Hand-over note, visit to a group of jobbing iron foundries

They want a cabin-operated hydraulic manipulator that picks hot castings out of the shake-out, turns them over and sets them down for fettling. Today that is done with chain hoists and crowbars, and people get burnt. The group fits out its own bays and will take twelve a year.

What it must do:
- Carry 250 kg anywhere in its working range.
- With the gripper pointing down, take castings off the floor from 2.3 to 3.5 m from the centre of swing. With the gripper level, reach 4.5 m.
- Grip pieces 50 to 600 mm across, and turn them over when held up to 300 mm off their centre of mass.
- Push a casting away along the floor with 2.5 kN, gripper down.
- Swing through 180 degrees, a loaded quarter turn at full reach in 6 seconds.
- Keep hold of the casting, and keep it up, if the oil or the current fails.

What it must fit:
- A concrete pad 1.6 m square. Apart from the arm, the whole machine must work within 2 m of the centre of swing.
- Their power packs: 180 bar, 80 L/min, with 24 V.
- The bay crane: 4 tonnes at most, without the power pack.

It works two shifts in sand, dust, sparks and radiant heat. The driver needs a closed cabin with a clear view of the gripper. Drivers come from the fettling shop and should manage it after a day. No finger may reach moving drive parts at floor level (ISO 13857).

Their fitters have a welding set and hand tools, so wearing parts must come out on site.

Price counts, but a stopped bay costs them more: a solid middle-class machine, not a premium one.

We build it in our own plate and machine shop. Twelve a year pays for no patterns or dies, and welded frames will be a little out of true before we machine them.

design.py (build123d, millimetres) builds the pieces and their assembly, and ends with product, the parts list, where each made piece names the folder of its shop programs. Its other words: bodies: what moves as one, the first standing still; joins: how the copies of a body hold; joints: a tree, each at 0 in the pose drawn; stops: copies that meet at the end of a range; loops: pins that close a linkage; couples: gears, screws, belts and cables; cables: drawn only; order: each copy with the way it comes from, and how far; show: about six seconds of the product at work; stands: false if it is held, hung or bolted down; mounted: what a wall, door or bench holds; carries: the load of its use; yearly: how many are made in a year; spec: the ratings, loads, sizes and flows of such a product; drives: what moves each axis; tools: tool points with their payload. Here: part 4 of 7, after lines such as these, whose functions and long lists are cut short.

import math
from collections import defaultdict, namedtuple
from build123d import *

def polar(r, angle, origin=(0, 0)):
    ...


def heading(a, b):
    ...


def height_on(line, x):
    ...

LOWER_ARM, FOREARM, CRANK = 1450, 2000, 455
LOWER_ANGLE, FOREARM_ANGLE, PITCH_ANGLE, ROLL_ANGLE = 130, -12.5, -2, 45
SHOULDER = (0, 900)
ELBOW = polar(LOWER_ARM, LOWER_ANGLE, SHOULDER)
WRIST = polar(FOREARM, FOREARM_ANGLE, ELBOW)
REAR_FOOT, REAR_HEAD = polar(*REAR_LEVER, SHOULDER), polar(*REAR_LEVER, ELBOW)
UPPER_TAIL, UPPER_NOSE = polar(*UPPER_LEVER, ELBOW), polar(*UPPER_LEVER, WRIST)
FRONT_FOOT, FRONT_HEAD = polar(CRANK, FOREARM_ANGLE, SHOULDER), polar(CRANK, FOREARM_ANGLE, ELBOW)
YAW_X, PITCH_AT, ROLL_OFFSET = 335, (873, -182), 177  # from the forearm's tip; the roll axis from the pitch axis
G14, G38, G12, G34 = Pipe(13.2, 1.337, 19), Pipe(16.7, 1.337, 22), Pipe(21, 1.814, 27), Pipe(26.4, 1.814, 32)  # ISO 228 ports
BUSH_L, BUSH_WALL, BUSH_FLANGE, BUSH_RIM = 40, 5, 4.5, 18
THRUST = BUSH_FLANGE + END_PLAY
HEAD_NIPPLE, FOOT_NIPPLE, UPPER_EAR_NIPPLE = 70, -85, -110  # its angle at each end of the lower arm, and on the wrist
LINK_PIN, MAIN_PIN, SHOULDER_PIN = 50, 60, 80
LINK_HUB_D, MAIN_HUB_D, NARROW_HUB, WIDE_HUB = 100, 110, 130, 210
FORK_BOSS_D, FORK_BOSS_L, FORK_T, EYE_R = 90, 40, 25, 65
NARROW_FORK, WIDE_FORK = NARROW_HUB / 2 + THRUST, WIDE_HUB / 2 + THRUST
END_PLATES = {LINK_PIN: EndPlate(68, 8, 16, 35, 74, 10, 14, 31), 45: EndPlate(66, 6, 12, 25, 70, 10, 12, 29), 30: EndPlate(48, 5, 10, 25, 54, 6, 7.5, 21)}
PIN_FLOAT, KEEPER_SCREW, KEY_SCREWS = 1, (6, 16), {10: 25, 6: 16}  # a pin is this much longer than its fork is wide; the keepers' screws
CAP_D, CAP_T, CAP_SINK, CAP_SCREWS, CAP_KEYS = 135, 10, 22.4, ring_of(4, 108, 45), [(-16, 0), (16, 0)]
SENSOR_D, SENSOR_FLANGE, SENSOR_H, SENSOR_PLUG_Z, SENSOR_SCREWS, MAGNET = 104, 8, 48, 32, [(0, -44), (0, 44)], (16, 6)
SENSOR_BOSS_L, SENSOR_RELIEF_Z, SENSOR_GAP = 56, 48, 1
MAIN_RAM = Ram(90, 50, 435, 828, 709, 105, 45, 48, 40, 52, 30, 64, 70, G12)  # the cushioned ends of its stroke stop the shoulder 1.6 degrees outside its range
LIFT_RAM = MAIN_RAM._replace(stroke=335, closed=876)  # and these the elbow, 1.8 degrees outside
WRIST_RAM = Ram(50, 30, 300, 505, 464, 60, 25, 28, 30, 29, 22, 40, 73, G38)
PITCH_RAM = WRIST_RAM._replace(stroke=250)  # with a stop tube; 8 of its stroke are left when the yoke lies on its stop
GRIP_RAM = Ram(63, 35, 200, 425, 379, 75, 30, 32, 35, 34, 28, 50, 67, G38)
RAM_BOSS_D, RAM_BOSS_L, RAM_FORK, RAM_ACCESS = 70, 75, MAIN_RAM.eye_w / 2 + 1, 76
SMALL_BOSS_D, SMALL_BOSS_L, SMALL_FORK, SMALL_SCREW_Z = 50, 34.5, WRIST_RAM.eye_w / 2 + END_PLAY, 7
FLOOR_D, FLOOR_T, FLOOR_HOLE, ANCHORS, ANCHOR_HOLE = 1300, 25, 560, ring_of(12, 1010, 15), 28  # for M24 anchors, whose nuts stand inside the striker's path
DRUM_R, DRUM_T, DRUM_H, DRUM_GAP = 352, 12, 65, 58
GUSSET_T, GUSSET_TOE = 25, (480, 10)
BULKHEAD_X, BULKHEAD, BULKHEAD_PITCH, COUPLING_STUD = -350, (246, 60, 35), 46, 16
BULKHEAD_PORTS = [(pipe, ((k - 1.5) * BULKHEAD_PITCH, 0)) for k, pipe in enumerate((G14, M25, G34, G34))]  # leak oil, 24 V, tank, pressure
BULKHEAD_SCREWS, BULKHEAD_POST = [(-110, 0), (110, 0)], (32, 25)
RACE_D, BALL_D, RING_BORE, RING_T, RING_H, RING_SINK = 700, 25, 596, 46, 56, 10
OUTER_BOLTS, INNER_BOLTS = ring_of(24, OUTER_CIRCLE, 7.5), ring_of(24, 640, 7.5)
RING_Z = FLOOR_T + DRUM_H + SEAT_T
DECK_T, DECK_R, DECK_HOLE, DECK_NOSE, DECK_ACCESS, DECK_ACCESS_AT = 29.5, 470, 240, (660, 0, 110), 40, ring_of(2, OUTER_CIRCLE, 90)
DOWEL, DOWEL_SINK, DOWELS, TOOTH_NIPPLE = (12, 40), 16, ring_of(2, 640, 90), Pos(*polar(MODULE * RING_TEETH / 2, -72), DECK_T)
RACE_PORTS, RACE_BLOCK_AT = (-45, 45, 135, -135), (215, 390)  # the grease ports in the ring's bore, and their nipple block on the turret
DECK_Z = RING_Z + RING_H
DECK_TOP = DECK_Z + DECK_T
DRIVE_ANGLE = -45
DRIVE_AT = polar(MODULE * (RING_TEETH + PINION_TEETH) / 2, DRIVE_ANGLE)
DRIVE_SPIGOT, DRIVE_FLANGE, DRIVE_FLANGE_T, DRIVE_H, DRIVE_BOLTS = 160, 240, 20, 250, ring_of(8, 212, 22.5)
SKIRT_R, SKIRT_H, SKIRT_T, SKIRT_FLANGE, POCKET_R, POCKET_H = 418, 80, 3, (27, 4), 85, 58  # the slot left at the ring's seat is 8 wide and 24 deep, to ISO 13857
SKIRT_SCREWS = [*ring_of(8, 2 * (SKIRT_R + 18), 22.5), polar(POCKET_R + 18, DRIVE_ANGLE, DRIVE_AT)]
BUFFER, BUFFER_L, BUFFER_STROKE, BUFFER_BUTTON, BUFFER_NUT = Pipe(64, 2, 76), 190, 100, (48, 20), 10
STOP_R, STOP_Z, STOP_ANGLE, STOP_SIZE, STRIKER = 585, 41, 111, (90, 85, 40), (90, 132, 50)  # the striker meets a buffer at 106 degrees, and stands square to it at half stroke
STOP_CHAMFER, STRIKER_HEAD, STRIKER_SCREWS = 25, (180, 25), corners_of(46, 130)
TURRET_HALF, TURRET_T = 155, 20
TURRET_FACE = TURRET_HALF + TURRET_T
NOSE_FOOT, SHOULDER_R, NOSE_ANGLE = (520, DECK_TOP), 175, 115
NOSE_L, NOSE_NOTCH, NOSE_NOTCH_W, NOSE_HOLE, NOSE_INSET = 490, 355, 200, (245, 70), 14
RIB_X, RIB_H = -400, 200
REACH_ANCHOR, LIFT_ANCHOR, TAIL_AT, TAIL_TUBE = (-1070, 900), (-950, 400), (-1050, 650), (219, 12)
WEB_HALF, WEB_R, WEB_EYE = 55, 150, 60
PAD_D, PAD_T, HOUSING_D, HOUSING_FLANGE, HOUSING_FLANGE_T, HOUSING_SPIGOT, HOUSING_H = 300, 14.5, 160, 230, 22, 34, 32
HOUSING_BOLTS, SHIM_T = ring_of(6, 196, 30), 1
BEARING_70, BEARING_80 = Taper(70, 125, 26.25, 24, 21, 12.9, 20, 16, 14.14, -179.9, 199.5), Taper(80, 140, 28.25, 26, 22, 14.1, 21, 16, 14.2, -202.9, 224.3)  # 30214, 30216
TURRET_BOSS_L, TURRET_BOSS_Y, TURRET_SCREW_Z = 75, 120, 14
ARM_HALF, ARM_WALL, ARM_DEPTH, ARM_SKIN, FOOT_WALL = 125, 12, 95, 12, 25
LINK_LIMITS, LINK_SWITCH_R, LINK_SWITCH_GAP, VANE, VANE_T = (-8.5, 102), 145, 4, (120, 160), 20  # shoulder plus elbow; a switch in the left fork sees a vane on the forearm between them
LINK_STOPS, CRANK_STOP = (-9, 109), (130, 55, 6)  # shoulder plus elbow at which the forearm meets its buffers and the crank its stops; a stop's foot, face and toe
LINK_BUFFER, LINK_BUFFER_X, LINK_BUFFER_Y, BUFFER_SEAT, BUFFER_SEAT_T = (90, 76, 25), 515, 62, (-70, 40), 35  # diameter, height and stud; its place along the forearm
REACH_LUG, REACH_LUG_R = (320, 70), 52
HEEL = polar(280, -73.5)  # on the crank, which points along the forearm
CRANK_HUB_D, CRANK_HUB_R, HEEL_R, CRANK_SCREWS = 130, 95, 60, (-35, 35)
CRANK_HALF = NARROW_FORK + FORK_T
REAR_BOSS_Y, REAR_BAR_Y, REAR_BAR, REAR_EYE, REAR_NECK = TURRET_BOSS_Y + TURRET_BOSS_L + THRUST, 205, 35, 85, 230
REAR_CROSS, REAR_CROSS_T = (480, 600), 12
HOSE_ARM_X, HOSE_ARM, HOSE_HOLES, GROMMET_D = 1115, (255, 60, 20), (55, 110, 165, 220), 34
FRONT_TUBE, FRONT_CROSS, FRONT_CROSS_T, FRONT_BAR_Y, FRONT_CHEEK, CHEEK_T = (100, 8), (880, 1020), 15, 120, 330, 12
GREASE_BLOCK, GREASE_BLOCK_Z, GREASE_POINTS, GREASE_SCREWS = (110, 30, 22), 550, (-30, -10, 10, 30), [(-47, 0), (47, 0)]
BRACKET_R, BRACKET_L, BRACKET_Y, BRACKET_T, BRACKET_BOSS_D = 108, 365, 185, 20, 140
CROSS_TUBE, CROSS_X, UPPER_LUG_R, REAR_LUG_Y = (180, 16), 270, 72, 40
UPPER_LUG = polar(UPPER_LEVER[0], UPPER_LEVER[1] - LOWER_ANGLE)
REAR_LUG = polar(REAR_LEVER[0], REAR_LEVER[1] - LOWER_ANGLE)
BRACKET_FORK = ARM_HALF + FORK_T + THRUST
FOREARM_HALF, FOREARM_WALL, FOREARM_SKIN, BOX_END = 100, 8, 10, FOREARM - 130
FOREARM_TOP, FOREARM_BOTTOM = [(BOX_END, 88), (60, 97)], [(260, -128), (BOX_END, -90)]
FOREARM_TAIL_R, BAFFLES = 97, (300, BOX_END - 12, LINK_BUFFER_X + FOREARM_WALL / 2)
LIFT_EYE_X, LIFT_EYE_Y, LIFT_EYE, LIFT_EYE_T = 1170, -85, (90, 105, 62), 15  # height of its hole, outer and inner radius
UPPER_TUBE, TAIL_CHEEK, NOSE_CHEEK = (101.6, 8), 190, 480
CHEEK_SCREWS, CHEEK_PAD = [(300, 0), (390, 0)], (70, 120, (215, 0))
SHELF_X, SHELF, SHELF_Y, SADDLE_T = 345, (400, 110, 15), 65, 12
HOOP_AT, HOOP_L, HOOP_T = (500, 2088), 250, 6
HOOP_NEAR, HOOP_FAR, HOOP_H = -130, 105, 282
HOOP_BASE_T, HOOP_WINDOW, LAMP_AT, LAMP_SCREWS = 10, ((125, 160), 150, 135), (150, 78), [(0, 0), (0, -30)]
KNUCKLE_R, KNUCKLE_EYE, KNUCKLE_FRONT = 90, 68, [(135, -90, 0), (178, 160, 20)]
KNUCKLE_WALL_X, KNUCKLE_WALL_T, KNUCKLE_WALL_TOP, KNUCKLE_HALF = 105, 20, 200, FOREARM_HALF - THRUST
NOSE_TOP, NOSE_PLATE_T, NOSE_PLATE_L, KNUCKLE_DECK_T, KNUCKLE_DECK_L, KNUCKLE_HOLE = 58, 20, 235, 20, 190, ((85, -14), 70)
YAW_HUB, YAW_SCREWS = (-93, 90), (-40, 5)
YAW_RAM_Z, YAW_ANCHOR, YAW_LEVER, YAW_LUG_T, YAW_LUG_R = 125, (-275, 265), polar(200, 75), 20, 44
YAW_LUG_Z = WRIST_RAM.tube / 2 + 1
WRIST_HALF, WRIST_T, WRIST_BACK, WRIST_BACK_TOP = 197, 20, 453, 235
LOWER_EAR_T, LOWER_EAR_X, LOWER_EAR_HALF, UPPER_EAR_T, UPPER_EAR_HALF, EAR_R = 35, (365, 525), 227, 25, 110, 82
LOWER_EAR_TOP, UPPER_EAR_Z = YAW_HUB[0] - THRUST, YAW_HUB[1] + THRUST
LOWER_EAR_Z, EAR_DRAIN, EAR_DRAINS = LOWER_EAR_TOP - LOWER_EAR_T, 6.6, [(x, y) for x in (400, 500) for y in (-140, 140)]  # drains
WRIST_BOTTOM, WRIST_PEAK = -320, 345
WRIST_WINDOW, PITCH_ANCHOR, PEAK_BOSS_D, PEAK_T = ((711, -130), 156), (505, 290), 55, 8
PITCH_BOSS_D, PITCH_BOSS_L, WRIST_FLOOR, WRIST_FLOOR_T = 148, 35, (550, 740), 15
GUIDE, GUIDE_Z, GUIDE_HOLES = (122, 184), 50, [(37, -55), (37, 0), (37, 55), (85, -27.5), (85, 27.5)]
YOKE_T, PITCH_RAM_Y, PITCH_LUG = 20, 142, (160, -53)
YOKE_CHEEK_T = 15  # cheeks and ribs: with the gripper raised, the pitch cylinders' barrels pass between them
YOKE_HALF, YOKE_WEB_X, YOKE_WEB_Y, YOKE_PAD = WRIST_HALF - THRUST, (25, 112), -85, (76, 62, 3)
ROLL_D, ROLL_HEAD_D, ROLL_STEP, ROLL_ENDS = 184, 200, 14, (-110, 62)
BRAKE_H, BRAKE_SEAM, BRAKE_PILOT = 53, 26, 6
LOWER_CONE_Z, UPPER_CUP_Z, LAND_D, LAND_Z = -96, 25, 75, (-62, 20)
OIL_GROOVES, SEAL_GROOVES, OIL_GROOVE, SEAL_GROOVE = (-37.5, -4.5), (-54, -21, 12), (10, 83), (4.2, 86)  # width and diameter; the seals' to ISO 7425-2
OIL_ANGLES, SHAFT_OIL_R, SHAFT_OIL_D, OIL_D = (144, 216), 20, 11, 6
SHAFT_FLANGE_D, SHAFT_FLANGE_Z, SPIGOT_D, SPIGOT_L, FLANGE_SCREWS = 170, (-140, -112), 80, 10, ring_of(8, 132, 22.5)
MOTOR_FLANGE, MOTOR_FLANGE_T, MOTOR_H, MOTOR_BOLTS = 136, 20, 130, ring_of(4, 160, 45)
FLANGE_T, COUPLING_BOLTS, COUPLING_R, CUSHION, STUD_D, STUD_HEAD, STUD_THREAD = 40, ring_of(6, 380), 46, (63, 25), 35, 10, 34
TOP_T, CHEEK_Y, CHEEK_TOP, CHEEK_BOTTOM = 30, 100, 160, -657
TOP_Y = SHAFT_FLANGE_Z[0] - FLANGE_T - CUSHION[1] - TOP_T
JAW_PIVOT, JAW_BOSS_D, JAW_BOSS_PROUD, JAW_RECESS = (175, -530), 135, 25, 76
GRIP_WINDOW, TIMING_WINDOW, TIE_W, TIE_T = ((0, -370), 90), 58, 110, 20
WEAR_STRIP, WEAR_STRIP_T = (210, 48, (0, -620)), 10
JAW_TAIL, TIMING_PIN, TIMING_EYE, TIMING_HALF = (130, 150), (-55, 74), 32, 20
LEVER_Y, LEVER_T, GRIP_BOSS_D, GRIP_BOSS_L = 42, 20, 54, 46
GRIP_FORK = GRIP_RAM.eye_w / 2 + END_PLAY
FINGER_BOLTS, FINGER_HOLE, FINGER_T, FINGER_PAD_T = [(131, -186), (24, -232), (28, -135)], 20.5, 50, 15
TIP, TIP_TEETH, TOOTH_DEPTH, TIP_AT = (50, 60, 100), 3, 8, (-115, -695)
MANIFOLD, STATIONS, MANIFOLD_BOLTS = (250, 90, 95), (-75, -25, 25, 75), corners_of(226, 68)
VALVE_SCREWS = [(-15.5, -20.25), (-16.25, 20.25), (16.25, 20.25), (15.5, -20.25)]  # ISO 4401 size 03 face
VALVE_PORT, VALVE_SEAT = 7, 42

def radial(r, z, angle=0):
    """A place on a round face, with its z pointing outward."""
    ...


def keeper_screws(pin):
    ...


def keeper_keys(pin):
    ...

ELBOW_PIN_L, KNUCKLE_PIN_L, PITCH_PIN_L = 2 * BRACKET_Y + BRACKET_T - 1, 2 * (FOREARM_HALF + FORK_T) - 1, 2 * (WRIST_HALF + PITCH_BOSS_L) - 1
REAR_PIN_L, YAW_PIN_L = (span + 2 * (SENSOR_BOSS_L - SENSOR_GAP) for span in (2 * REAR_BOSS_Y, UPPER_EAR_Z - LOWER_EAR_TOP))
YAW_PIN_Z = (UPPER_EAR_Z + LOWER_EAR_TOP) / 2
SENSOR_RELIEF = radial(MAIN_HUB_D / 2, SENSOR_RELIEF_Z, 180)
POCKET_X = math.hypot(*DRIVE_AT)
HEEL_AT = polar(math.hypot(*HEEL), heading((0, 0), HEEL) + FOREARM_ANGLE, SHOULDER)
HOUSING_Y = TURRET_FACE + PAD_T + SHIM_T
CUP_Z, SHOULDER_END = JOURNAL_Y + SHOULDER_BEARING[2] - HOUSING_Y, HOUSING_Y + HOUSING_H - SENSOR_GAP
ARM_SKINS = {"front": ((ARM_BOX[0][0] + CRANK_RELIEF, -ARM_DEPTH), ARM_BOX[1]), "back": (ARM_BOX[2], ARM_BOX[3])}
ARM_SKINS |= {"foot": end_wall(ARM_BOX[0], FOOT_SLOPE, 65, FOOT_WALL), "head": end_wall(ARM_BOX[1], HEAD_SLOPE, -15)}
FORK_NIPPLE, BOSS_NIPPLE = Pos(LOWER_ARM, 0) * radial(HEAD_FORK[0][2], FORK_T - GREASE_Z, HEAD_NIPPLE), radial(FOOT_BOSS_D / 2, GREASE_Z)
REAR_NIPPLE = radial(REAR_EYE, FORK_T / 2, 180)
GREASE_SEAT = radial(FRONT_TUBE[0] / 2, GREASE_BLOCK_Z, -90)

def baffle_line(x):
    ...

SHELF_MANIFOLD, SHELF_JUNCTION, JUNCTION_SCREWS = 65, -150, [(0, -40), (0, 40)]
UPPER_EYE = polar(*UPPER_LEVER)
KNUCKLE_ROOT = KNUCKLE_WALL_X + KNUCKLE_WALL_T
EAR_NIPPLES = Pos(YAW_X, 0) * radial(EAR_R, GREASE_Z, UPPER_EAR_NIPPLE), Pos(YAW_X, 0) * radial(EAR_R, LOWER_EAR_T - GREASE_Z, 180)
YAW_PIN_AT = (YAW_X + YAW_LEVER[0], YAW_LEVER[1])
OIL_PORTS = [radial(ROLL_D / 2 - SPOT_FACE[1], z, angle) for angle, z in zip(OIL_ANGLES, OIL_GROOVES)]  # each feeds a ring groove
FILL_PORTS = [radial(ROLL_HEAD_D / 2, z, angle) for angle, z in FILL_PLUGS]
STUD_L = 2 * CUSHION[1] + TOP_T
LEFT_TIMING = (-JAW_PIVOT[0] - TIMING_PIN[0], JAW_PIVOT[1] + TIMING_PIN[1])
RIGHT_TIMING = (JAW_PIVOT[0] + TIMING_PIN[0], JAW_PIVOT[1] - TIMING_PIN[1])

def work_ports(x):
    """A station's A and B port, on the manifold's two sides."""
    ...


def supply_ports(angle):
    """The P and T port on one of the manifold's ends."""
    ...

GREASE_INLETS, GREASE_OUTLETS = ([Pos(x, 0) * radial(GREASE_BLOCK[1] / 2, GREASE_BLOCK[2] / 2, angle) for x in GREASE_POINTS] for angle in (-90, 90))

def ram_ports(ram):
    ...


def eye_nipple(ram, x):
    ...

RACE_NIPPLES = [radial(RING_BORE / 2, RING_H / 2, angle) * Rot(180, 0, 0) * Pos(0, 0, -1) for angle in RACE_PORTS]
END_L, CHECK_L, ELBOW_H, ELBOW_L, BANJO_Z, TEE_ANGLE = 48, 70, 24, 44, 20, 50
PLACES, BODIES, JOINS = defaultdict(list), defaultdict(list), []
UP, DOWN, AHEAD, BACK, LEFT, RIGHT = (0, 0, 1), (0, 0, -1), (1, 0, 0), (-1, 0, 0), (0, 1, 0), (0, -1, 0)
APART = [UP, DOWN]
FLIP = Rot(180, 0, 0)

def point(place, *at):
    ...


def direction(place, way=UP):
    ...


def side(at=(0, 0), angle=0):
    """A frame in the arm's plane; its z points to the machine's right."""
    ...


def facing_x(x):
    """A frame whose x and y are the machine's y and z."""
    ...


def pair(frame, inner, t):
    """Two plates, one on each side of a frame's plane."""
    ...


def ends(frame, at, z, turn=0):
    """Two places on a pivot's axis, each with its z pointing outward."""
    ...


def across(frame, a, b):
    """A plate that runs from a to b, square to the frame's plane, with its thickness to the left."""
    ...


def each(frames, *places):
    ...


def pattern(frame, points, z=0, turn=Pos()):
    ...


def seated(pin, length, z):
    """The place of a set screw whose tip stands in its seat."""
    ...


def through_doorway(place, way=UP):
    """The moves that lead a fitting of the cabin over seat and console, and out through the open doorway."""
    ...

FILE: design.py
class Bench:
    """A sub-assembly: the steps in which its pieces are put together."""

    def __init__(self, name, body=None):
        self.name, self.body, self.steps = name, body or name, []

    def new(self, piece, place, body=None):
        PLACES[piece].append(place)
        BODIES[body or self.body].append(name := f"{piece}-{len(PLACES[piece])}")
        return name

    def step(self, names, frame, way, travel):
        """way is a direction in the frame, or several moves that lead from the piece's place outward."""
        if isinstance(way[0], tuple | list):
            how = {"path": [direction(frame, move) for move in way]}
        else:
            how = {"from": direction(frame, way), "travel": travel}
        self.steps.append({"put": names, **(how if self.steps else {})})

    def put(self, piece, *places, way=UP, travel=150, body=None, on=(), into=(), join="weld"):
        """Each copy is joined to all copies in on, and to its own one in into."""
        names, first = [], len(self.steps)
        for k, place in enumerate(places):
            names.append(name := self.new(piece, place, body))
            self.step([name], place, way[k] if isinstance(way, list) else way, travel)
            same = [s for s in self.steps[first:-1] if {**s, "put": 0} == {**self.steps[-1], "put": 0}]
            if same:
                same[0]["put"] += self.steps.pop()["put"]
            JOINS.extend([name, other, join] for other in [*on, *into[k * len(into) // len(places):][:1]])
        return names

    def hand_in(self, piece, *places, way=UP, body=None):
        return self.put(piece, *places, way=[through_doorway(place, way) for place in places], body=body)

    def unit(self, *parts, frame=None, way=UP, travel=150):
        """The parts (piece, place, body) of one bought unit."""
        names = [self.new(*part) for part in parts]
        self.step(names, frame or parts[0][1], way, travel)
        return names

    def take(self, other, frame=Pos(), way=UP, travel=600):
        self.steps.append({"group": other.name, "steps": other.steps})
        self.step(["@" + other.name], frame, way, travel)

    def bushes(self, piece, places, hubs):
        return self.put(piece, *places, travel=60, into=hubs, join="press")

    def grease(self, hub, frame, pin, length, fitting="Grease nipple"):
        """A hub's two bushes, and its nipple or the fitting of its grease line."""
        self.bushes("Link bush" if pin == LINK_PIN else "Main bush", ends(frame, (0, 0), length / 2), hub)
        place = frame * radial((LINK_HUB_D if pin == LINK_PIN else MAIN_HUB_D) / 2, 0) * Rot(0, 0, 90 * (fitting == "Grease elbow"))
        self.put(fitting, place, travel=20)
        return place

    def grease_block(self, frame):
        self.put("Grease block", frame)
        self.put("Screw M6x30", *pattern(frame, GREASE_SCREWS, GREASE_BLOCK[2]), travel=40)
        self.put("Grease nipple", *each([frame], *GREASE_INLETS), travel=20)

    def pin(self, piece, frame, at, d, half, body, kind=None):
        """A pin that is screwed to its keeper on the far side, and has an end plate on the near one."""
        end, kind = END_PLATES[d], kind or {LINK_PIN: "Link", MAIN_RAM.pin: "Ram", GRIP_RAM.pin: "Grip"}[d]
        near, far = frame * Pos(*at, half + PIN_FLOAT), ends(frame, at, half)[1]
        self.put(piece, frame * Pos(*at, PIN_FLOAT / 2), way=DOWN, travel=2 * half + 150, body=body)
        self.put(f"{kind} keeper", far, body=body)
        self.put(f"Screw M{end.key}x{KEY_SCREWS[end.key]}", *pattern(far, keeper_keys(d), end.t), body=body)
        self.put("Screw M{}x{}".format(*KEEPER_SCREW), *pattern(far, keeper_screws(d), end.t), body=body)
        self.put(f"{kind} end plate", near, body=body)
        self.put(f"Screw M{end.screw}x{end.length}", near * Pos(0, 0, end.t), body=body)

    def banjo(self, piece, *ports, way=UP):
        """Each is offered up with its bolt in it."""
        for port in ports:
            self.unit((piece, port), ("Banjo bolt " + piece.split()[-1], port), way=way, travel=20)

    def plain_cap(self, cap, body):
        self.put("Plain cap", cap, body=body)
        self.put("Sunk screw M10x25", *pattern(cap, CAP_SCREWS, CAP_T), body=body)

    def capped_pin(self, piece, cap, length, body):
        """A pin that comes from the left and hangs on its cap."""
        self.put(piece, cap * Pos(0, 0, -length / 2), travel=length + 50, body=body)
        self.put("Pin cap", cap, travel=50, body=body)
        self.put("Sunk screw M10x25", *pattern(cap, CAP_KEYS + CAP_SCREWS, CAP_T), travel=40, body=body)

    def ram(self, name, size, frame, anchor, eye, outlets, way=UP, travel=600, valve="Holding valve"):
        """A cylinder between two pins, with a holding valve on each port; valve is the kind at its anchor."""
        ram, length, place, spare = RAM_SIZES[size], math.dist(anchor, eye), across(frame, anchor, eye), Bench(name + " cylinder", name + " barrel")
        copies = spare.unit((f"{size} cylinder barrel", place), (f"{size} cylinder rod", place * Pos(length - ram.closed, 0), name + " rod"))
        spare.put("Grease nipple", place * eye_nipple(ram, 0), travel=20)
        spare.put("Grease nipple", place * eye_nipple(ram, length), travel=20, body=name + " rod")
        valves = [place * port * Rot(0, 0, angle) for port, angle in zip(ram_ports(ram), outlets)]
        for kind, port in zip((valve, "Holding valve"), valves):
            spare.put(kind + (" G1/2" if ram.port == G12 else " G3/8"), port, travel=30)
        self.take(spare, place, way, travel)
        RAMS[name] = Fitted(ram, place, length, copies, valves)

    def sensor(self, sensed, other, pin_end, pin, pin_body, body):
        """An angle sensor over a pin's end, and a lid over the other end."""
        self.put("Magnet", pin_end * Pos(0, 0, -MAGNET[1]), body=pin_body, on=pin, join="glue")
        self.put("Angle sensor", sensed, travel=300, body=body)
        self.put("Boss lid", other, travel=40, body=body)
        self.put("Screw M6x16", *[place for cover in (sensed, other) for place in pattern(cover, SENSOR_SCREWS, SENSOR_FLANGE)], travel=40, body=body)

    def valve_block(self, frame, *kinds):
        """A manifold with its four valves."""
        self.put("Manifold", frame)
        self.put("Screw M10x110", *pattern(frame, MANIFOLD_BOLTS, MANIFOLD[2]))
        valves = pattern(frame, [(x, 0) for x in STATIONS], MANIFOLD[2])
        for kind, valve in zip(kinds, valves):
            self.put(kind, valve)
        self.put("Screw M5x50", *[place for valve in valves for place in pattern(valve, VALVE_SCREWS, VALVE_SEAT)])
        return valves


Fitted = namedtuple("Fitted", "ram place length copies valves")
RAM_SIZES, RAMS = {"Main": MAIN_RAM, "Lift": LIFT_RAM, "Yaw": WRIST_RAM, "Pitch": PITCH_RAM, "Sensing": PITCH_RAM, "Grip": GRIP_RAM}, {}
GROUND, PLANE, CABIN_LANE = Pos(), side(), (50, 1550)

# ---- base
base = Bench("base")
floor = base.put("Floor plate", GROUND)
drum = base.put("Base drum", Pos(0, 0, FLOOR_T), on=floor)
BULKHEAD_FRAME = Plane((BULKHEAD_X, 0, FLOOR_T + DRUM_H / 2), x_dir=RIGHT, z_dir=BACK).location
posts = base.put("Bulkhead post", *pattern(BULKHEAD_FRAME, BULKHEAD_SCREWS, -BULKHEAD_POST[1]), on=floor)
DRUM_ENDS = [Rot(0, 0, 180 - way * DRUM_GAP / 2) * side((0, FLOOR_T)) * Pos(0, 0, -GUSSET_T * (way > 0)) for way in (1, -1)]
gussets = base.put("Drum gusset", *DRUM_ENDS, way=LEFT, on=floor + drum)
base.put("Ring seat", Pos(0, 0, FLOOR_T + DRUM_H), on=drum + posts + gussets)
STOP_FRONT = STRIKER[2] / 2 + BUFFER_STROKE / 2 + BUFFER_BUTTON[1]
STOPS = [Rot(0, 0, way * STOP_ANGLE) * Pos(STOP_R, 0, FLOOR_T) * Rot(0, 0, 90 - way * 90) * Rot(90, 0, 0) * Pos(0, 0, -STOP_FRONT) for way in (1, -1)]
STOP_SEAT = -2 - BUFFER_NUT
base.put("Stop block", *each(STOPS, Pos(0, 0, STOP_SEAT - STOP_SIZE[2])), way=LEFT, on=floor)
base.put("Stop buffer", *each(STOPS, Pos(0, STOP_Z)), travel=200)
base.put("Buffer nut", *each(STOPS, Pos(0, STOP_Z, STOP_SEAT), Pos(0, STOP_Z, STOP_SEAT - STOP_SIZE[2]) * FLIP))
inlet = Bench("bulkhead", "base")
inlet.put("Bulkhead", BULKHEAD_FRAME)
INLETS = [BULKHEAD_FRAME * Pos(*at) * FLIP for _, at in BULKHEAD_PORTS]
for piece, hose_end, port in zip(("Leak coupling", "Supply socket", "Tank coupling", "Oil coupling"), ("Hose end G1/4", None, "Check valve G3/4", "Hose end G3/4"), INLETS):
    inlet.put(piece, port * FLIP * Pos(0, 0, BULKHEAD[2]))
    if hose_end:
        inlet.put(hose_end, port)
base.take(inlet, BULKHEAD_FRAME)
base.put("Screw M10x55", *pattern(BULKHEAD_FRAME, BULKHEAD_SCREWS, BULKHEAD[2]))
RING = Pos(0, 0, RING_Z)
base.unit(("Toothed ring", RING), ("Inner ring", RING, "turret"))
base.put("Screw M16x60", *pattern(RING, OUTER_BOLTS, RING_T - RING_SINK))
base.put("Grease union", *each([RING], *RACE_NIPPLES), travel=20, body="turret")

# ---- turret
turret = Bench("turret")
deck = turret.put("Deck", Pos(0, 0, DECK_Z))
tail = Bench("cylinder anchor", "turret")
tail_tube = tail.put("Tail tube", PLANE * Pos(*TAIL_AT))
webs = tail.put("Anchor web", *pair(PLANE, WEB_HALF, FORK_T), way=APART, on=tail_tube)
for anchor in (REACH_ANCHOR, LIFT_ANCHOR):
    tail.put("Ram boss", *ends(PLANE, anchor, RAM_FORK), into=webs)
right_side, left_side = pair(PLANE, TURRET_HALF, TURRET_T)
sides = turret.put("Left turret side", left_side, way=LEFT, travel=1000, on=deck)
turret.take(tail, PLANE)
sides = turret.put("Right turret side", right_side, on=deck) + sides
JOINS.extend([tail_tube[0], plate, "weld"] for plate in sides)
NOSE_START = polar(NOSE_INSET, NOSE_ANGLE + 90, polar((NOSE_INSET + TURRET_T) * math.tan(math.radians(NOSE_ANGLE - 90)) + 0.2, NOSE_ANGLE, NOSE_FOOT))
turret.put("Turret rib", across(PLANE, (RIB_X, DECK_TOP), (RIB_X, DECK_TOP + RIB_H)), way=AHEAD, travel=1000, on=deck + sides)
turret.put("Turret nose", across(PLANE, NOSE_START, polar(NOSE_L, NOSE_ANGLE, NOSE_START)), way=DOWN, on=deck + sides)
turret.put("Shoulder pad", *ends(PLANE, SHOULDER, TURRET_FACE), into=sides)
TURRET_BOSSES = ends(PLANE, REAR_FOOT, TURRET_BOSS_Y, 160)
turret.put("Turret boss", *TURRET_BOSSES, into=sides)
UNDER_DECK = Pos(0, 0, DECK_Z)
turret.put("Striker", UNDER_DECK * facing_x(STOP_R - STRIKER[0] / 2), way=RIGHT)
turret.put("Screw M20x50", *pattern(UNDER_DECK * Pos(STOP_R, 0), STRIKER_SCREWS, -STRIKER_HEAD[1], FLIP))
SKIRT = UNDER_DECK * Rot(0, 0, DRIVE_ANGLE)
skirt = Bench("gear guard", "turret")
rim = skirt.put("Skirt flange", SKIRT * Pos(0, 0, -SKIRT_FLANGE[1]))
walls = skirt.put("Gear skirt", SKIRT, way=DOWN, on=rim) + skirt.put("Pinion guard", SKIRT * Pos(POCKET_X, 0), way=DOWN, on=rim)
skirt.put("Pinion floor", SKIRT * Pos(POCKET_X, 0, -POCKET_H - SKIRT_T), way=DOWN, on=walls)
turret.take(skirt, way=DOWN, travel=200)
turret.put("Screw M8x16", *pattern(UNDER_DECK, SKIRT_SCREWS, -SKIRT_FLANGE[1], FLIP))
RACE_BLOCK = side(RACE_BLOCK_AT, 90) * Pos(0, 0, TURRET_FACE)
turret.grease_block(RACE_BLOCK)
machine = Bench("machine", "turret")
machine.steps = base.steps
machine.take(turret)
machine.put("Dowel", *pattern(GROUND, DOWELS, DECK_Z - DOWEL_SINK), on=deck, join="press")
machine.put("Grease nipple", UNDER_DECK * TOOTH_NIPPLE)
machine.put("Deck plug", *pattern(GROUND, DECK_ACCESS_AT, DECK_TOP), on=deck, join="press")
UNDER_NOSE = [(x, y) for x, y in INNER_BOLTS if x > 0 and abs(y) < TURRET_HALF]
machine.put("Screw M16x60", *pattern(GROUND, UNDER_NOSE, DECK_TOP), way=((0, 0, 80), (-300, 0, 0), (0, 0, 1200)))
machine.put("Screw M16x60", *pattern(GROUND, [p for p in INNER_BOLTS if p not in UNDER_NOSE and abs(p[1]) < TURRET_HALF], DECK_TOP), way=((0, 0, 80), (300, 0, 0), (0, 0, 1200)))
machine.put("Screw M16x60", *pattern(GROUND, [p for p in INNER_BOLTS if abs(p[1]) > TURRET_HALF], DECK_TOP), travel=70)

# ---- slew drive
DRIVE = Pos(*DRIVE_AT, DECK_TOP)
PINION = DRIVE * Rot(0, 0, DRIVE_ANGLE)
slew_motor = machine.unit(("Slew drive", DRIVE), ("Pinion", PINION, "pinion"), travel=600)
machine.put("Screw M12x40", *pattern(DRIVE, DRIVE_BOLTS, DRIVE_FLANGE_T), travel=60)

# ---- crank
CRANK_FRAME = side(SHOULDER, FOREARM_ANGLE)
CRANK_HUB = CRANK_FRAME * Rot(0, 0, 45)
crank = Bench("crank")
hub_copy = crank.put("Crank hub", CRANK_HUB)
plates = crank.put("Crank plate", *pair(CRANK_FRAME, NARROW_FORK, FORK_T), way=APART, on=hub_copy)
crank.put("Ram boss", *ends(CRANK_FRAME, HEEL, RAM_FORK), into=plates)
crank.put("Fork boss", *ends(CRANK_FRAME, (CRANK, 0), NARROW_FORK), into=plates)

# ---- lower arm
ARM = side(SHOULDER, LOWER_ANGLE)
arm = Bench("lower arm")
near, far = pair(ARM, ARM_HALF - ARM_WALL, ARM_WALL)
walls = arm.put("Arm side", far)
skins = [name for piece, line in (("Arm front", "front"), ("Arm back", "back"), ("Arm foot wall", "foot"), ("Arm head wall", "head"))
         for name in arm.put(piece, across(ARM, *ARM_SKINS[line]), way=RIGHT, travel=300, on=walls)]
walls = arm.put("Arm side", near, on=skins) + walls
lugs = arm.put("Reach lug", *pair(ARM, WEB_HALF, FORK_T), way=BACK, on=skins[2:3])
arm.put("Ram boss", *ends(ARM, REACH_LUG, RAM_FORK), into=lugs)
ARM_FORKS = pair(ARM, ARM_HALF, FORK_T)
HEAD_BOSSES, FOOT_BOSSES = ends(ARM, (LOWER_ARM, 0), WIDE_FORK, HEAD_NIPPLE), ends(ARM, (0, 0), CRANK_HALF + THRUST, FOOT_NIPPLE)
head_forks = arm.put("Head fork", ARM_FORKS[0], on=walls[:1]) + arm.put("Tapped head fork", ARM_FORKS[1], way=DOWN, on=walls[1:])
head_bosses = arm.put("Head boss", *HEAD_BOSSES, into=head_forks)
foot_bosses = arm.put("Foot boss", *FOOT_BOSSES, into=arm.put("Foot fork", *ARM_FORKS, way=APART, into=walls))
arm.put("Crank stop", *pair(ARM, NARROW_FORK, FORK_T), way=RIGHT, on=skins[:1])
FOLDED = side(ELBOW, FOREARM_ANGLE + LINK_STOPS[0])
BUFFER_FRAME = across(FOLDED, (LINK_BUFFER_X, height_on(FOREARM_BOTTOM, LINK_BUFFER_X)), FOREARM_BOTTOM[1]) * Pos(0, 0, -LINK_BUFFER[1])
arm.put("Buffer seat", BUFFER_FRAME * Pos(0, 0, -BUFFER_SEAT_T), on=head_forks)
arm.bushes("Main bush", each(HEAD_BOSSES, Pos(0, 0, BUSH_L)), head_bosses)
arm.bushes("Shoulder bush", each(FOOT_BOSSES, FLIP), foot_bosses)
arm.put("Grease nipple", *each(ARM_FORKS, FORK_NIPPLE), *each(FOOT_BOSSES, BOSS_NIPPLE), travel=20)
arm.put("Link buffer", *pattern(BUFFER_FRAME, [(0, -LINK_BUFFER_Y), (0, LINK_BUFFER_Y)]))

# ---- shoulder and the two main cylinders
REACH_EYE = polar(math.hypot(*REACH_LUG), heading((0, 0), REACH_LUG) + LOWER_ANGLE, SHOULDER)
for name, anchor, eye in (("lift", LIFT_ANCHOR, HEEL_AT), ("reach", REACH_ANCHOR, REACH_EYE)):
    machine.ram(name, "Lift" if name == "lift" else "Main", PLANE, anchor, eye, (-45, -135) if name == "lift" else (-90, -135), AHEAD if name == "lift" else ((110, 0, 0), (0, 0, 600)), 1800)
    machine.pin("Ram pin", PLANE, anchor, MAIN_RAM.pin, RAM_FORK + RAM_BOSS_L, "turret")
machine.take(crank, PLANE, (0.5, 0.866, 0))
machine.take(arm, PLANE, (*polar(1, 100), 0))
shoulder_pin = machine.put("Shoulder pin", CRANK_HUB, travel=500, body="crank")
machine.put("Set screw M16x25", *[CRANK_HUB * seated(SHOULDER_PIN, 25, z) for z in CRANK_SCREWS], travel=40, body="crank")
HOUSINGS = ends(PLANE, SHOULDER, HOUSING_Y)
machine.put("Bearing shim", *each(HOUSINGS, Pos(0, 0, -SHIM_T)))
for name, housing in zip(("right", "left"), HOUSINGS):
    cartridge, bearing = Bench(name + " shoulder bearing", "turret"), housing * Pos(0, 0, CUP_Z) * FLIP
    shell = cartridge.put("Bearing housing", housing)
    outer, _ = cartridge.unit(("Shoulder bearing outer", bearing), ("Shoulder bearing inner", bearing, "crank"))
    JOINS.append([outer, shell[0], "press"])
    machine.take(cartridge, housing, travel=150)
machine.put("Screw M12x35", *[place for housing in HOUSINGS for place in pattern(housing, HOUSING_BOLTS, HOUSING_FLANGE_T)], travel=60)
machine.sensor(*each(HOUSINGS, Pos(0, 0, HOUSING_H)), CRANK_HUB * Pos(0, 0, SHOULDER_END), shoulder_pin, "crank", "turret")
machine.pin("Ram pin", CRANK_FRAME, HEEL, MAIN_RAM.pin, RAM_FORK + RAM_BOSS_L, "crank")
machine.pin("Ram pin", ARM, REACH_LUG, MAIN_RAM.pin, RAM_FORK + RAM_BOSS_L, "lower arm")

# ---- forearm
FORE = side(ELBOW, FOREARM_ANGLE)
forearm = Bench("forearm")
near, far = pair(FORE, FOREARM_HALF - FOREARM_WALL, FOREARM_WALL)
walls = forearm.put("Forearm side", far)
skins = [name for piece, line in (*zip(("Rear baffle", "Front baffle", "Buffer baffle"), map(baffle_line, BAFFLES)), ("Forearm top", FOREARM_TOP), ("Forearm bottom", FOREARM_BOTTOM))
         for name in forearm.put(piece, across(FORE, *line), way=RIGHT, travel=300, on=walls)]
walls = forearm.put("Forearm side", near, on=skins[3:]) + walls
JOINS.extend([inner, skin, "weld"] for inner in skins[:3] for skin in skins[3:])
forearm.put("Tapped tip fork", *pair(FORE, FOREARM_HALF, FORK_T), way=APART, into=walls)
ELBOW_HUB, FRONT_HUB = FORE * Rot(0, 0, 110), FORE * Pos(CRANK, 0) * Rot(0, 0, -90)
hubs = forearm.put("Forearm hub", ELBOW_HUB, travel=300, on=walls), forearm.put("Wide hub", FRONT_HUB, travel=300, on=walls)
forearm.put("Lifting eye", FORE * Pos(LIFT_EYE_X, height_on(FOREARM_TOP, LIFT_EYE_X)) * Rot(0, 0, heading(*FOREARM_TOP[::-1])) * Pos(0, 0, LIFT_EYE_Y), way=LEFT, on=skins[3:4])
forearm.put("Limit vane", FORE * Pos(0, 0, -FOREARM_HALF - VANE_T), way=DOWN, on=walls[1:])
forearm.grease(hubs[0], ELBOW_HUB, MAIN_PIN, WIDE_HUB)
HEAD_GREASE = forearm.grease(hubs[1], FRONT_HUB, LINK_PIN, WIDE_HUB, "Grease union")
machine.take(forearm, ARM, ((110, 95, 0), (600, 0, 0)))
LINK_SWITCH = ARM * Pos(LOWER_ARM - LINK_SWITCH_R, 0, -FOREARM_HALF - VANE_T - LINK_SWITCH_GAP)
machine.put("Link switch", LINK_SWITCH, way=DOWN, body="lower arm")
machine.put("Switch nut", ARM_FORKS[1] * Pos(LOWER_ARM - LINK_SWITCH_R, 0) * FLIP, body="lower arm")

# ---- elbow bracket
BRACKET = side(ELBOW, LOWER_ANGLE)
REAR_HUB = BRACKET * Pos(*REAR_LUG) * Rot(0, 0, 70)
bracket = Bench("elbow bracket")
cross_tube = bracket.put("Elbow tube", BRACKET * Pos(CROSS_X, 0))
lugs = bracket.put("Upper lug", *pair(BRACKET, NARROW_FORK, FORK_T), way=RIGHT, on=cross_tube)
bracket.put("Fork boss", *ends(BRACKET, UPPER_LUG, NARROW_FORK), into=lugs)
lugs = bracket.put("Rear lug", *pair(BRACKET, REAR_LUG_Y, BRACKET_T), way=LEFT, on=cross_tube)
hub_copy = bracket.put("Narrow hub", REAR_HUB, on=lugs)
near, far = pair(BRACKET, BRACKET_Y, BRACKET_T)
cheeks = bracket.put("Blind elbow cheek", near, on=cross_tube) + bracket.put("Open elbow cheek", far, way=DOWN, on=cross_tube)
bracket.put("Elbow boss", *ends(BRACKET, (0, 0), BRACKET_FORK), way=BACK, into=cheeks)
bracket.grease(hub_copy, REAR_HUB, LINK_PIN, NARROW_HUB)
machine.take(bracket, BRACKET, AHEAD)
machine.capped_pin("Elbow pin", ends(BRACKET, (0, 0), BRACKET_Y + BRACKET_T)[1], ELBOW_PIN_L, "elbow bracket")

# ---- rear link
REAR = side(REAR_FOOT, LOWER_ANGLE)
rear = Bench("rear link")
plate = rear.put("Rear cross plate", across(REAR, *[(x, -REAR_BAR) for x in REAR_CROSS[::-1]]))
foot_bars = rear.put("Rear foot bar", *pair(REAR, REAR_BAR_Y, FORK_T), way=LEFT, on=plate)
head_bars = rear.put("Rear head bar", *pair(REAR * Pos(LOWER_ARM, 0) * Rot(0, 0, 180), NARROW_FORK, FORK_T), way=RIGHT, on=plate)
rear.put("Rear cross plate", across(REAR, *[(x, REAR_BAR) for x in REAR_CROSS]), on=foot_bars + head_bars)
rear.put("Fork boss", *ends(REAR, (LOWER_ARM, 0), NARROW_FORK), into=head_bars)
REAR_BOSSES = ends(REAR, (0, 0), REAR_BOSS_Y)
bosses = rear.put("Rear boss", *REAR_BOSSES, into=foot_bars)
HOSE_ARM_FRAME = Pos(*point(REAR, HOSE_ARM_X, 0, NARROW_FORK + FORK_T)) * Rot(0, 0, -90)
rear.put("Hose arm", HOSE_ARM_FRAME, way=AHEAD, on=head_bars[:1])
rear.bushes("Rear bush", each(REAR_BOSSES, FLIP), bosses)
rear.put("Grease nipple", *each(pair(REAR, REAR_BAR_Y, FORK_T), REAR_NIPPLE), travel=20)
rear.put("Grease relief", *each(REAR_BOSSES, SENSOR_RELIEF), travel=20)
for x in HOSE_HOLES:
    rear.put("Hose grommet", HOSE_ARM_FRAME * Pos(x, 0), travel=40)
machine.take(rear, REAR, (*polar(1, 40), 0), 1200)
REAR_PIN = TURRET_BOSSES[0] * Pos(0, 0, -TURRET_BOSS_Y)
rear_pin = machine.put("Rear pin", REAR_PIN, travel=600)
machine.put("Set screw M12x20", *each(TURRET_BOSSES, seated(LINK_PIN, 20, TURRET_SCREW_Z)), travel=40)
REAR_SENSOR, REAR_LID = each(REAR_BOSSES, Pos(0, 0, SENSOR_BOSS_L))
machine.sensor(REAR_SENSOR, REAR_LID, REAR_PIN * Pos(0, 0, REAR_PIN_L / 2), rear_pin, "turret", "rear link")
machine.pin("Narrow pin", REAR, (LOWER_ARM, 0), LINK_PIN, NARROW_FORK + FORK_BOSS_L, "rear link")

# ---- front link
FRONT = side(FRONT_FOOT, LOWER_ANGLE)
front = Bench("front link")
front_tube = front.put("Front tube", FRONT * Pos(EYE_R, 0) * Rot(0, 90, 0))
cheeks = front.put("Front cheek", *pair(FRONT, FRONT_TUBE[0] / 2, CHEEK_T), way=APART, on=front_tube)
hub_copy = front.put("Narrow hub", FRONT * Rot(0, 0, -110), on=cheeks)
plates = front.put("Front cross plate", across(FRONT, *[(x, FRONT_TUBE[0] / 2) for x in FRONT_CROSS]), across(FRONT, *[(x, -FRONT_TUBE[0] / 2) for x in FRONT_CROSS[::-1]]), on=front_tube)
bars = front.put("Front bar", *pair(FRONT * Pos(LOWER_ARM, 0) * Rot(0, 0, 180), FRONT_BAR_Y, FORK_T), way=APART, on=plates)
front.put("Fork boss", *ends(FRONT, (LOWER_ARM, 0), WIDE_FORK), into=bars)
FOOT_GREASE = front.grease(hub_copy, FRONT * Rot(0, 0, -110), LINK_PIN, NARROW_HUB, "Grease elbow")
GREASE_FRAME = FRONT * Pos(EYE_R, 0) * Rot(0, 90, 0) * GREASE_SEAT
front.grease_block(GREASE_FRAME)
machine.take(front, PLANE, ((*polar(-420, LOWER_ANGLE), 0), (250, 0, 0), (0, 0, 1500)))
machine.pin("Narrow pin", CRANK_FRAME, (CRANK, 0), LINK_PIN, NARROW_FORK + FORK_BOSS_L, "crank")
machine.pin("Wide pin", FRONT, (LOWER_ARM, 0), LINK_PIN, WIDE_FORK + FORK_BOSS_L, "front link")

# ---- knuckle
KNUCKLE, KNUCKLE_PLAN = side(WRIST), Pos(WRIST[0], 0, WRIST[1])
YAW = KNUCKLE_PLAN * Pos(YAW_X, 0)
YAW_RAM = KNUCKLE_PLAN * Pos(0, 0, YAW_RAM_Z)
knuckle = Bench("knuckle")
KNUCKLE_HUB, YAW_HUB_FRAME = KNUCKLE * Rot(0, 0, -90), YAW * Rot(0, 0, -55)
wall = knuckle.put("Knuckle wall", across(KNUCKLE, (KNUCKLE_ROOT, -KNUCKLE_R), (KNUCKLE_ROOT, KNUCKLE_WALL_TOP)))
decks = knuckle.put("Knuckle deck", *[KNUCKLE_PLAN * Pos(KNUCKLE_ROOT, 0, z) for z in (8 - KNUCKLE_R, NOSE_TOP - 8 - KNUCKLE_DECK_T)], way=AHEAD, on=wall)
yaw_hub = knuckle.put("Yaw hub", YAW_HUB_FRAME, travel=250, on=decks)
noses = knuckle.put("Nose plate", *pair(KNUCKLE * Pos(KNUCKLE_ROOT, 0), LINK_HUB_D / 2, NOSE_PLATE_T), way=APART, on=wall + decks + yaw_hub)
sides = knuckle.put("Knuckle side", *pair(KNUCKLE, NARROW_FORK, FORK_T), way=APART, on=wall, into=noses)
hub_copy = knuckle.put("Knuckle hub", KNUCKLE_HUB, travel=250, on=sides)
knuckle.put("Fork boss", *ends(KNUCKLE, UPPER_EYE, NARROW_FORK), into=sides)
lugs = knuckle.put("Yaw anchor", *pair(YAW_RAM, YAW_LUG_Z, YAW_LUG_T), way=LEFT, on=sides[1:])
ANCHOR_BOSSES = ends(YAW_RAM, YAW_ANCHOR, SMALL_FORK, 120)
knuckle.put("Small boss", *ANCHOR_BOSSES, into=lugs)
knuckle.grease(hub_copy, KNUCKLE_HUB, MAIN_PIN, 2 * KNUCKLE_HALF)
machine.take(knuckle, KNUCKLE, AHEAD)
near, far = ends(FORE, (FOREARM, 0), FOREARM_HALF + FORK_T)
machine.capped_pin("Knuckle pin", far, KNUCKLE_PIN_L, "forearm")
machine.plain_cap(near, "forearm")

# ---- upper link, with the wrist's valves and the hoop guard
UPPER = side(UPPER_TAIL, FOREARM_ANGLE)
NOSE = UPPER * Pos(FOREARM, 0) * Rot(0, 0, 180)
SHELF_FRAME = UPPER * Pos(SHELF_X, SHELF_Y) * Rot(-90, 0, 0)
HOOP_FRAME = Pos(HOOP_AT[0], 0, HOOP_AT[1])
upper = Bench("upper link")
upper_tube = upper.put("Upper tube", UPPER * Pos(EYE_R, 0) * Rot(0, 90, 0))
hubs = []
for piece, frame, turn in (("Tail cheek", UPPER, 90), ("Nose cheek", NOSE, -90)):
    cheeks = upper.put(piece, *pair(frame, UPPER_TUBE[0] / 2, CHEEK_T), way=APART, on=upper_tube)
    hubs.append((upper.put("Narrow hub", frame * Rot(0, 0, turn), on=cheeks), frame * Rot(0, 0, turn)))
upper.put("Cheek pad", *pair(NOSE, UPPER_TUBE[0] / 2 + CHEEK_T, HOOP_T), way=APART, into=cheeks)
upper.put("Screw M12x20", *[place for at in CHEEK_SCREWS for place in ends(NOSE, at, UPPER_TUBE[0] / 2 + CHEEK_T)], travel=30)
saddles = upper.put("Saddle", *[UPPER * Pos(SHELF_X + x - SADDLE_T / 2, 0) * Rot(0, 90, 0) for x in (-130, 130)], way=LEFT, on=upper_tube)
upper.put("Valve shelf", SHELF_FRAME, on=saddles)
post = upper.put("Hoop post", side(HOOP_AT) * Pos(0, 0, -SADDLE_T / 2), way=LEFT, on=upper_tube)
hoop_base = upper.put("Hoop base", HOOP_FRAME, on=post)
hoop = upper.put("Hoop guard", HOOP_FRAME * facing_x(0), way=LEFT, on=hoop_base)
hoop_side = upper.put("Hoop side", side(HOOP_AT) * Pos(0, 0, -HOOP_NEAR - HOOP_T), on=hoop_base + hoop)
upper.put("Hoop pad", side(HOOP_AT) * Pos(0, 0, -HOOP_NEAR), on=hoop_side)
for hub_copy, frame in hubs:
    upper.grease(hub_copy, frame, LINK_PIN, NARROW_HUB)
LAMP = HOOP_FRAME * Pos(*LAMP_AT, HOOP_BASE_T)
upper.put("Work lamp", LAMP, way=AHEAD, travel=250)
upper.put("Screw M8x20", *pattern(LAMP, LAMP_SCREWS, -HOOP_BASE_T, FLIP), travel=25)
WRIST_BLOCK, JUNCTION = SHELF_FRAME * Pos(SHELF_MANIFOLD, 0, SHELF[2]), SHELF_FRAME * Pos(SHELF_JUNCTION, 0, SHELF[2])
WRIST_VALVES = upper.valve_block(WRIST_BLOCK, "Grip valve", "Roll valve", "Wrist valve", "Wrist valve")  # jaws, roll, yaw, pitch
WRIST_PORTS = [each([WRIST_BLOCK], *work_ports(x)) for x in STATIONS]
upper.put("Hose end G3/8", *[port for ports in WRIST_PORTS for port in ports][:-1], travel=20)
PITCH_TEE = WRIST_PORTS[3][1] * Rot(0, 0, -90 - TEE_ANGLE / 2)
upper.banjo("Hose tee G3/8", PITCH_TEE)
WRIST_FEEDS = each([WRIST_BLOCK], *supply_ports(0))
upper.put("Hose end G1/2", *WRIST_FEEDS, travel=20)
upper.put("Port plug G1/2", *each([WRIST_BLOCK], *supply_ports(180)), travel=20)
upper.put("Junction box", JUNCTION)
upper.put("Screw M6x16", *pattern(JUNCTION, JUNCTION_SCREWS, 8))
machine.take(upper, UPPER, LEFT)
machine.pin("Narrow pin", BRACKET, UPPER_LUG, LINK_PIN, NARROW_FORK + FORK_BOSS_L, "elbow bracket")
machine.pin("Narrow pin", KNUCKLE, UPPER_EYE, LINK_PIN, NARROW_FORK + FORK_BOSS_L, "knuckle")

# ---- wrist housing
PITCH = (WRIST[0] + PITCH_AT[0], WRIST[1] + PITCH_AT[1])
YOKE = side(PITCH, PITCH_ANGLE)
YOKE_WEB = YOKE * Pos(0, YOKE_WEB_Y - YOKE_T) * Rot(-90, 0, 0)
wrist = Bench("wrist")

lower_ear = wrist.put("Lower ear", KNUCKLE_PLAN * Pos(0, 0, LOWER_EAR_Z))
back = wrist.put("Wrist back", across(KNUCKLE, *[(WRIST_BACK + WRIST_T, z) for z in (LOWER_EAR_TOP, WRIST_BACK_TOP)]), on=lower_ear)
upper_ear = wrist.put("Upper ear", KNUCKLE_PLAN * Pos(0, 0, UPPER_EAR_Z), way=BACK, on=back)
EAR_BOSSES = YAW * Pos(0, 0, UPPER_EAR_Z), YAW * Pos(0, 0, LOWER_EAR_TOP) * FLIP
ear_bosses = wrist.put("Ear boss", *EAR_BOSSES, into=upper_ear + lower_ear)
wrist.put("Sensor guard", YAW * Pos(0, 0, UPPER_EAR_Z + UPPER_EAR_T), on=upper_ear)
lugs = wrist.put("Peak lug", *pair(KNUCKLE, PITCH_RAM_Y - YAW_LUG_Z - WRIST_T, WRIST_T), way=AHEAD, on=back)
PEAK_BOSSES = each(ends(KNUCKLE, PITCH_ANCHOR, PITCH_RAM_Y - SMALL_FORK, 110), FLIP)
wrist.put("Small boss", *PEAK_BOSSES, travel=50, into=lugs)
GUIDE_FRAME = KNUCKLE_PLAN * Pos(WRIST_BACK + WRIST_T, 0, GUIDE_Z)
wrist.put("Hose guide", GUIDE_FRAME, way=AHEAD, on=back)
sides = wrist.put("Wrist side", *pair(KNUCKLE, WRIST_HALF, WRIST_T), way=APART, on=lower_ear + back)
pitch_stop = wrist.put("Pitch stop", YOKE_WEB * Pos(0, 0, -1), way=DOWN, on=sides)
wrist.put("Wrist floor", across(KNUCKLE, *[(x, WRIST_BOTTOM + 8) for x in WRIST_FLOOR]), way=DOWN, on=sides)
wrist.put("Pitch boss", *ends(KNUCKLE, PITCH_AT, WRIST_HALF), into=sides)
for piece, t in (("Ear pad", HOOP_T), ("Rubbing pad", CHEEK_T), ("Peak doubler", PEAK_T)):
    pads = wrist.put(piece, *pair(KNUCKLE, WRIST_HALF + WRIST_T, t), way=APART, into=sides)
wrist.put("Peak boss", *ends(KNUCKLE, PITCH_ANCHOR, PITCH_RAM_Y + SMALL_FORK), into=pads)
lugs = wrist.put("Yaw horn", *pair(YAW_RAM, YAW_LUG_Z, YAW_LUG_T), way=LEFT, on=back)
HORN_BOSSES = ends(YAW_RAM, YAW_PIN_AT, SMALL_FORK, 90)
wrist.put("Small boss", *HORN_BOSSES, into=lugs)
wrist.bushes("Main bush", each(EAR_BOSSES, FLIP), ear_bosses)
wrist.put("Grease nipple", *[KNUCKLE_PLAN * Pos(0, 0, z) * place for z, place in zip((UPPER_EAR_Z, LOWER_EAR_Z), EAR_NIPPLES)], travel=20)
wrist.put("Grease relief", *each(EAR_BOSSES, SENSOR_RELIEF), travel=40)
for at in GUIDE_HOLES:
    wrist.put("Hose grommet", GUIDE_FRAME * Pos(*at), travel=40)
machine.take(wrist, KNUCKLE, AHEAD)
YAW_PIN = YAW_HUB_FRAME * Pos(0, 0, YAW_PIN_Z)
yaw_pin = machine.put("Yaw pin", YAW_PIN, way=DOWN, travel=350, body="knuckle")
machine.put("Set screw M12x20", *[YAW_HUB_FRAME * seated(MAIN_PIN, 20, z) for z in YAW_SCREWS], travel=30, body="knuckle")
YAW_SENSOR, YAW_LID = each(EAR_BOSSES, Pos(0, 0, SENSOR_BOSS_L))
machine.sensor(YAW_SENSOR, YAW_LID, YAW_PIN * Pos(0, 0, YAW_PIN_L / 2), yaw_pin, "knuckle", "wrist")


def small_pin(bosses, body, turn=Pos()):
    """A cylinder's pin that set screws hold."""
    machine.put("Small pin", bosses[0] * Pos(0, 0, -SMALL_FORK) * turn, body=body)
    machine.put("Set screw M8x12", *each(bosses, seated(WRIST_RAM.pin, 12, SMALL_SCREW_Z)), travel=20, body=body)


machine.ram("yaw", "Yaw", YAW_RAM, YAW_ANCHOR, YAW_PIN_AT, (0, 180))
small_pin(ANCHOR_BOSSES, "knuckle")
small_pin(HORN_BOSSES, "wrist")

# ---- gripper
ROLL = YOKE * Pos(ROLL_OFFSET, 0) * Rot(-90, 0, 0)
SPINDLE = ROLL * Rot(0, 0, ROLL_ANGLE)
FLANGE = SPINDLE * Pos(0, 0, SHAFT_FLANGE_Z[0] - FLANGE_T)
GRIP = SPINDLE * Rot(90, 0, 0)
JAWS = {"right jaw": GRIP * Pos(*JAW_PIVOT), "left jaw": GRIP * Rot(0, 180, 0) * Pos(*JAW_PIVOT)}
GRIPPER_TOP = SPINDLE * Pos(0, 0, TOP_Y)
gripper = Bench("gripper")
top = gripper.put("Gripper top", GRIPPER_TOP)
cheeks = gripper.put("Gripper cheek", *pair(GRIP, CHEEK_Y, FORK_T), way=APART, on=top)
gripper.put("Gripper tie", across(GRIP, *[(way * TIE_W / 2, CHEEK_BOTTOM + 8) for way in (-1, 1)]), way=DOWN, on=cheeks)
gripper.put("Wear strip", *pair(GRIP, CHEEK_Y + FORK_T, WEAR_STRIP_T), way=APART, into=cheeks)
for way in (1, -1):
    gripper.put("Jaw boss", *ends(GRIP, (way * JAW_PIVOT[0], JAW_PIVOT[1]), NARROW_FORK), into=cheeks)
gripper.put("Cushion", *pattern(GRIPPER_TOP, COUPLING_BOLTS, 0, FLIP), travel=60)
gripper.put("Cushion stud", *pattern(FLANGE, COUPLING_BOLTS), way=[((0, 0, -STUD_L - 20), (2 * x, 2 * y, 0)) for x, y in COUPLING_BOLTS])
gripper.put("Cushion", *pattern(GRIPPER_TOP, COUPLING_BOLTS, TOP_T), travel=60)
JAW_TAILS = [(way * (JAW_PIVOT[0] + JAW_TAIL[0]), JAW_PIVOT[1] + JAW_TAIL[1]) for way in (1, -1)]
gripper.ram("grip", "Grip", GRIP, *JAW_TAILS, (0, 140), AHEAD, 900)
TIMING = GRIP * Pos(*LEFT_TIMING) * Rot(0, 0, heading(LEFT_TIMING, RIGHT_TIMING))
for (name, frame), way in zip(JAWS.items(), (1, -1)):
    timing_pin = (TIMING_PIN[0], -way * TIMING_PIN[1])
    jaw, finger = Bench(name), Bench(name + " finger", name)
    hub_copy = jaw.put("Jaw hub", frame * Rot(0, 0, -10))
    levers = jaw.put("Jaw lever", *pair(frame, LEVER_Y, LEVER_T), way=APART, on=hub_copy)
    for at in (JAW_TAIL, timing_pin):
        jaw.put("Grip boss", *ends(frame, at, GRIP_FORK), into=levers)
    jaw.grease(hub_copy, frame * Rot(0, 0, -10), LINK_PIN, NARROW_HUB)
    blade = finger.put("Finger", frame * Pos(0, 0, -FINGER_T / 2))
    finger.put("Finger pad", *pair(frame, FINGER_T / 2, FINGER_PAD_T), way=APART, on=blade)
    finger.put("Finger tip", frame * Pos(TIP_AT[0] - TIP[0], TIP_AT[1], -TIP[2] / 2), way=BACK, on=blade)
    jaw.take(finger, frame, RIGHT, 300)
    jaw.put("Finger shim", frame * Pos(0, 0, FINGER_T / 2 + FINGER_PAD_T), frame * Pos(0, 0, -LEVER_Y), way=RIGHT, travel=300)
    heads, nuts = zip(*[ends(frame, at, LEVER_Y + LEVER_T)[::way] for at in FINGER_BOLTS])
    jaw.put("Screw M20x150", *heads, travel=170)
    jaw.put("Lock nut M20", *nuts, travel=40)
    if name == "right jaw":
        timing = Bench("timing link")
        link = timing.put("Timing link", TIMING * Pos(0, 0, -GRIP_RAM.eye_w / 2))
        timing.put("Wrapped bush", *[TIMING * Pos(x, 0, -15) for x in (0, math.dist(LEFT_TIMING, RIGHT_TIMING))], on=link, join="press")
        jaw.take(timing, TIMING, BACK, 200)
        jaw.pin("Grip pin", frame, timing_pin, GRIP_RAM.pin, GRIP_FORK + GRIP_BOSS_L, name)
    gripper.take(jaw, TIMING if name == "right jaw" else frame, AHEAD)
    gripper.pin("Narrow pin", GRIP, (way * JAW_PIVOT[0], JAW_PIVOT[1]), LINK_PIN, NARROW_FORK + FORK_BOSS_L, "gripper", "Jaw")
gripper.pin("Grip pin", GRIP, LEFT_TIMING, GRIP_RAM.pin, GRIP_FORK + GRIP_BOSS_L, "left jaw")
for name, at in zip(JAWS, JAW_TAILS):
    gripper.pin("Grip pin", GRIP, at, GRIP_RAM.pin, GRIP_FORK + GRIP_BOSS_L, name)

# ---- roll shaft: bolted to the gripper on the bench, where all six bolts are open from above
spindle = Bench("roll shaft", "gripper")
roll_shaft = spindle.put("Roll shaft", SPINDLE)
spindle.put("Roll flange", FLANGE, way=DOWN)
spindle.put("Screw M16x60", *pattern(FLANGE, FLANGE_SCREWS, 0, FLIP))
SHAFT_PORTS = [SPINDLE * Pos(*polar(SHAFT_OIL_R, angle), SHAFT_FLANGE_Z[0] - SPIGOT_L) * FLIP for angle in (0, 180)]
spindle.put("Hose end G1/4", *SHAFT_PORTS)
gripper.take(spindle, SPINDLE, UP, 200)
gripper.put("Bolt M20x70", *pattern(FLANGE, COUPLING_BOLTS, FLANGE_T), travel=90)

# ---- pitch yoke and roll unit
YOKE_HUB = YOKE * Rot(0, 0, 170)
yoke = Bench("yoke")
hub_copy = yoke.put("Yoke hub", YOKE_HUB)
ribs = yoke.put("Yoke rib", *pair(YOKE, ROLL_D / 2, YOKE_CHEEK_T), way=APART, on=hub_copy)
INNER_BOSSES, OUTER_BOSSES = each(ends(YOKE, PITCH_LUG, PITCH_RAM_Y - SMALL_FORK), FLIP), ends(YOKE, PITCH_LUG, PITCH_RAM_Y + SMALL_FORK)
yoke.put("Yoke boss", *INNER_BOSSES, way=DOWN, into=ribs)
web = yoke.put("Yoke web", YOKE_WEB, way=DOWN, on=ribs)
cheeks = yoke.put("Yoke cheek", *pair(YOKE, YOKE_HALF - YOKE_CHEEK_T, YOKE_CHEEK_T), way=APART, on=hub_copy + web)
yoke.put("Yoke boss", *OUTER_BOSSES, into=cheeks)
yoke.put("Yoke pad", *pair(YOKE, YOKE_HALF, YOKE_PAD[2]), way=APART, into=cheeks)
gusset = yoke.put("Yoke gusset", YOKE * Pos(0, 0, -FORK_T / 2), way=AHEAD, on=hub_copy + web)
roll_housing = yoke.put("Roll housing", ROLL, travel=300, on=ribs + web + gusset)
yoke.grease(hub_copy, YOKE_HUB, MAIN_PIN, 2 * YOKE_HALF)
GRIP_FEEDS = [ROLL * port * Rot(0, 0, 180) for port in OIL_PORTS]
yoke.banjo("Hose elbow G1/4", *GRIP_FEEDS, way=((0, 0, 17.5), (300, 0, 0)))
yoke.put("Taper plug", *each([ROLL], *FILL_PORTS), travel=20)
yoke.put("Rotary seal", *[ROLL * Pos(0, 0, z) for z in sorted(SEAL_GROOVES)], travel=200)
LOWER_BEARING, UPPER_BEARING = ROLL * Pos(0, 0, LOWER_CONE_Z + BEARING_80.t) * FLIP, ROLL * Pos(0, 0, UPPER_CUP_Z)
_, lower_cone = yoke.unit(("Bearing cup 80", LOWER_BEARING), ("Bearing cone 80", LOWER_BEARING, "gripper"))
yoke.put("Roll seal", ROLL * Pos(0, 0, ROLL_ENDS[0] + 1), way=DOWN, on=roll_housing, join="press")
yoke.take(gripper, ROLL, DOWN, 300)
JOINS.append([lower_cone, roll_shaft[0], "press"])
yoke.unit(("Bearing cup 70", UPPER_BEARING), ("Bearing cone 70", UPPER_BEARING, "gripper"))
yoke.put("Locknut", SPINDLE * Pos(0, 0, UPPER_CUP_Z + BEARING_70.t), body="gripper")
BRAKE = ROLL * Pos(0, 0, ROLL_ENDS[1])
MOTOR = BRAKE * Pos(0, 0, BRAKE_H)
*roll_motor, _ = yoke.unit(("Roll motor", MOTOR), ("Roll motor shaft", MOTOR * Rot(0, 0, ROLL_ANGLE), "gripper"), ("Roll brake", BRAKE))
yoke.put("Screw M12x90", *pattern(MOTOR, MOTOR_BOLTS, MOTOR_FLANGE_T))
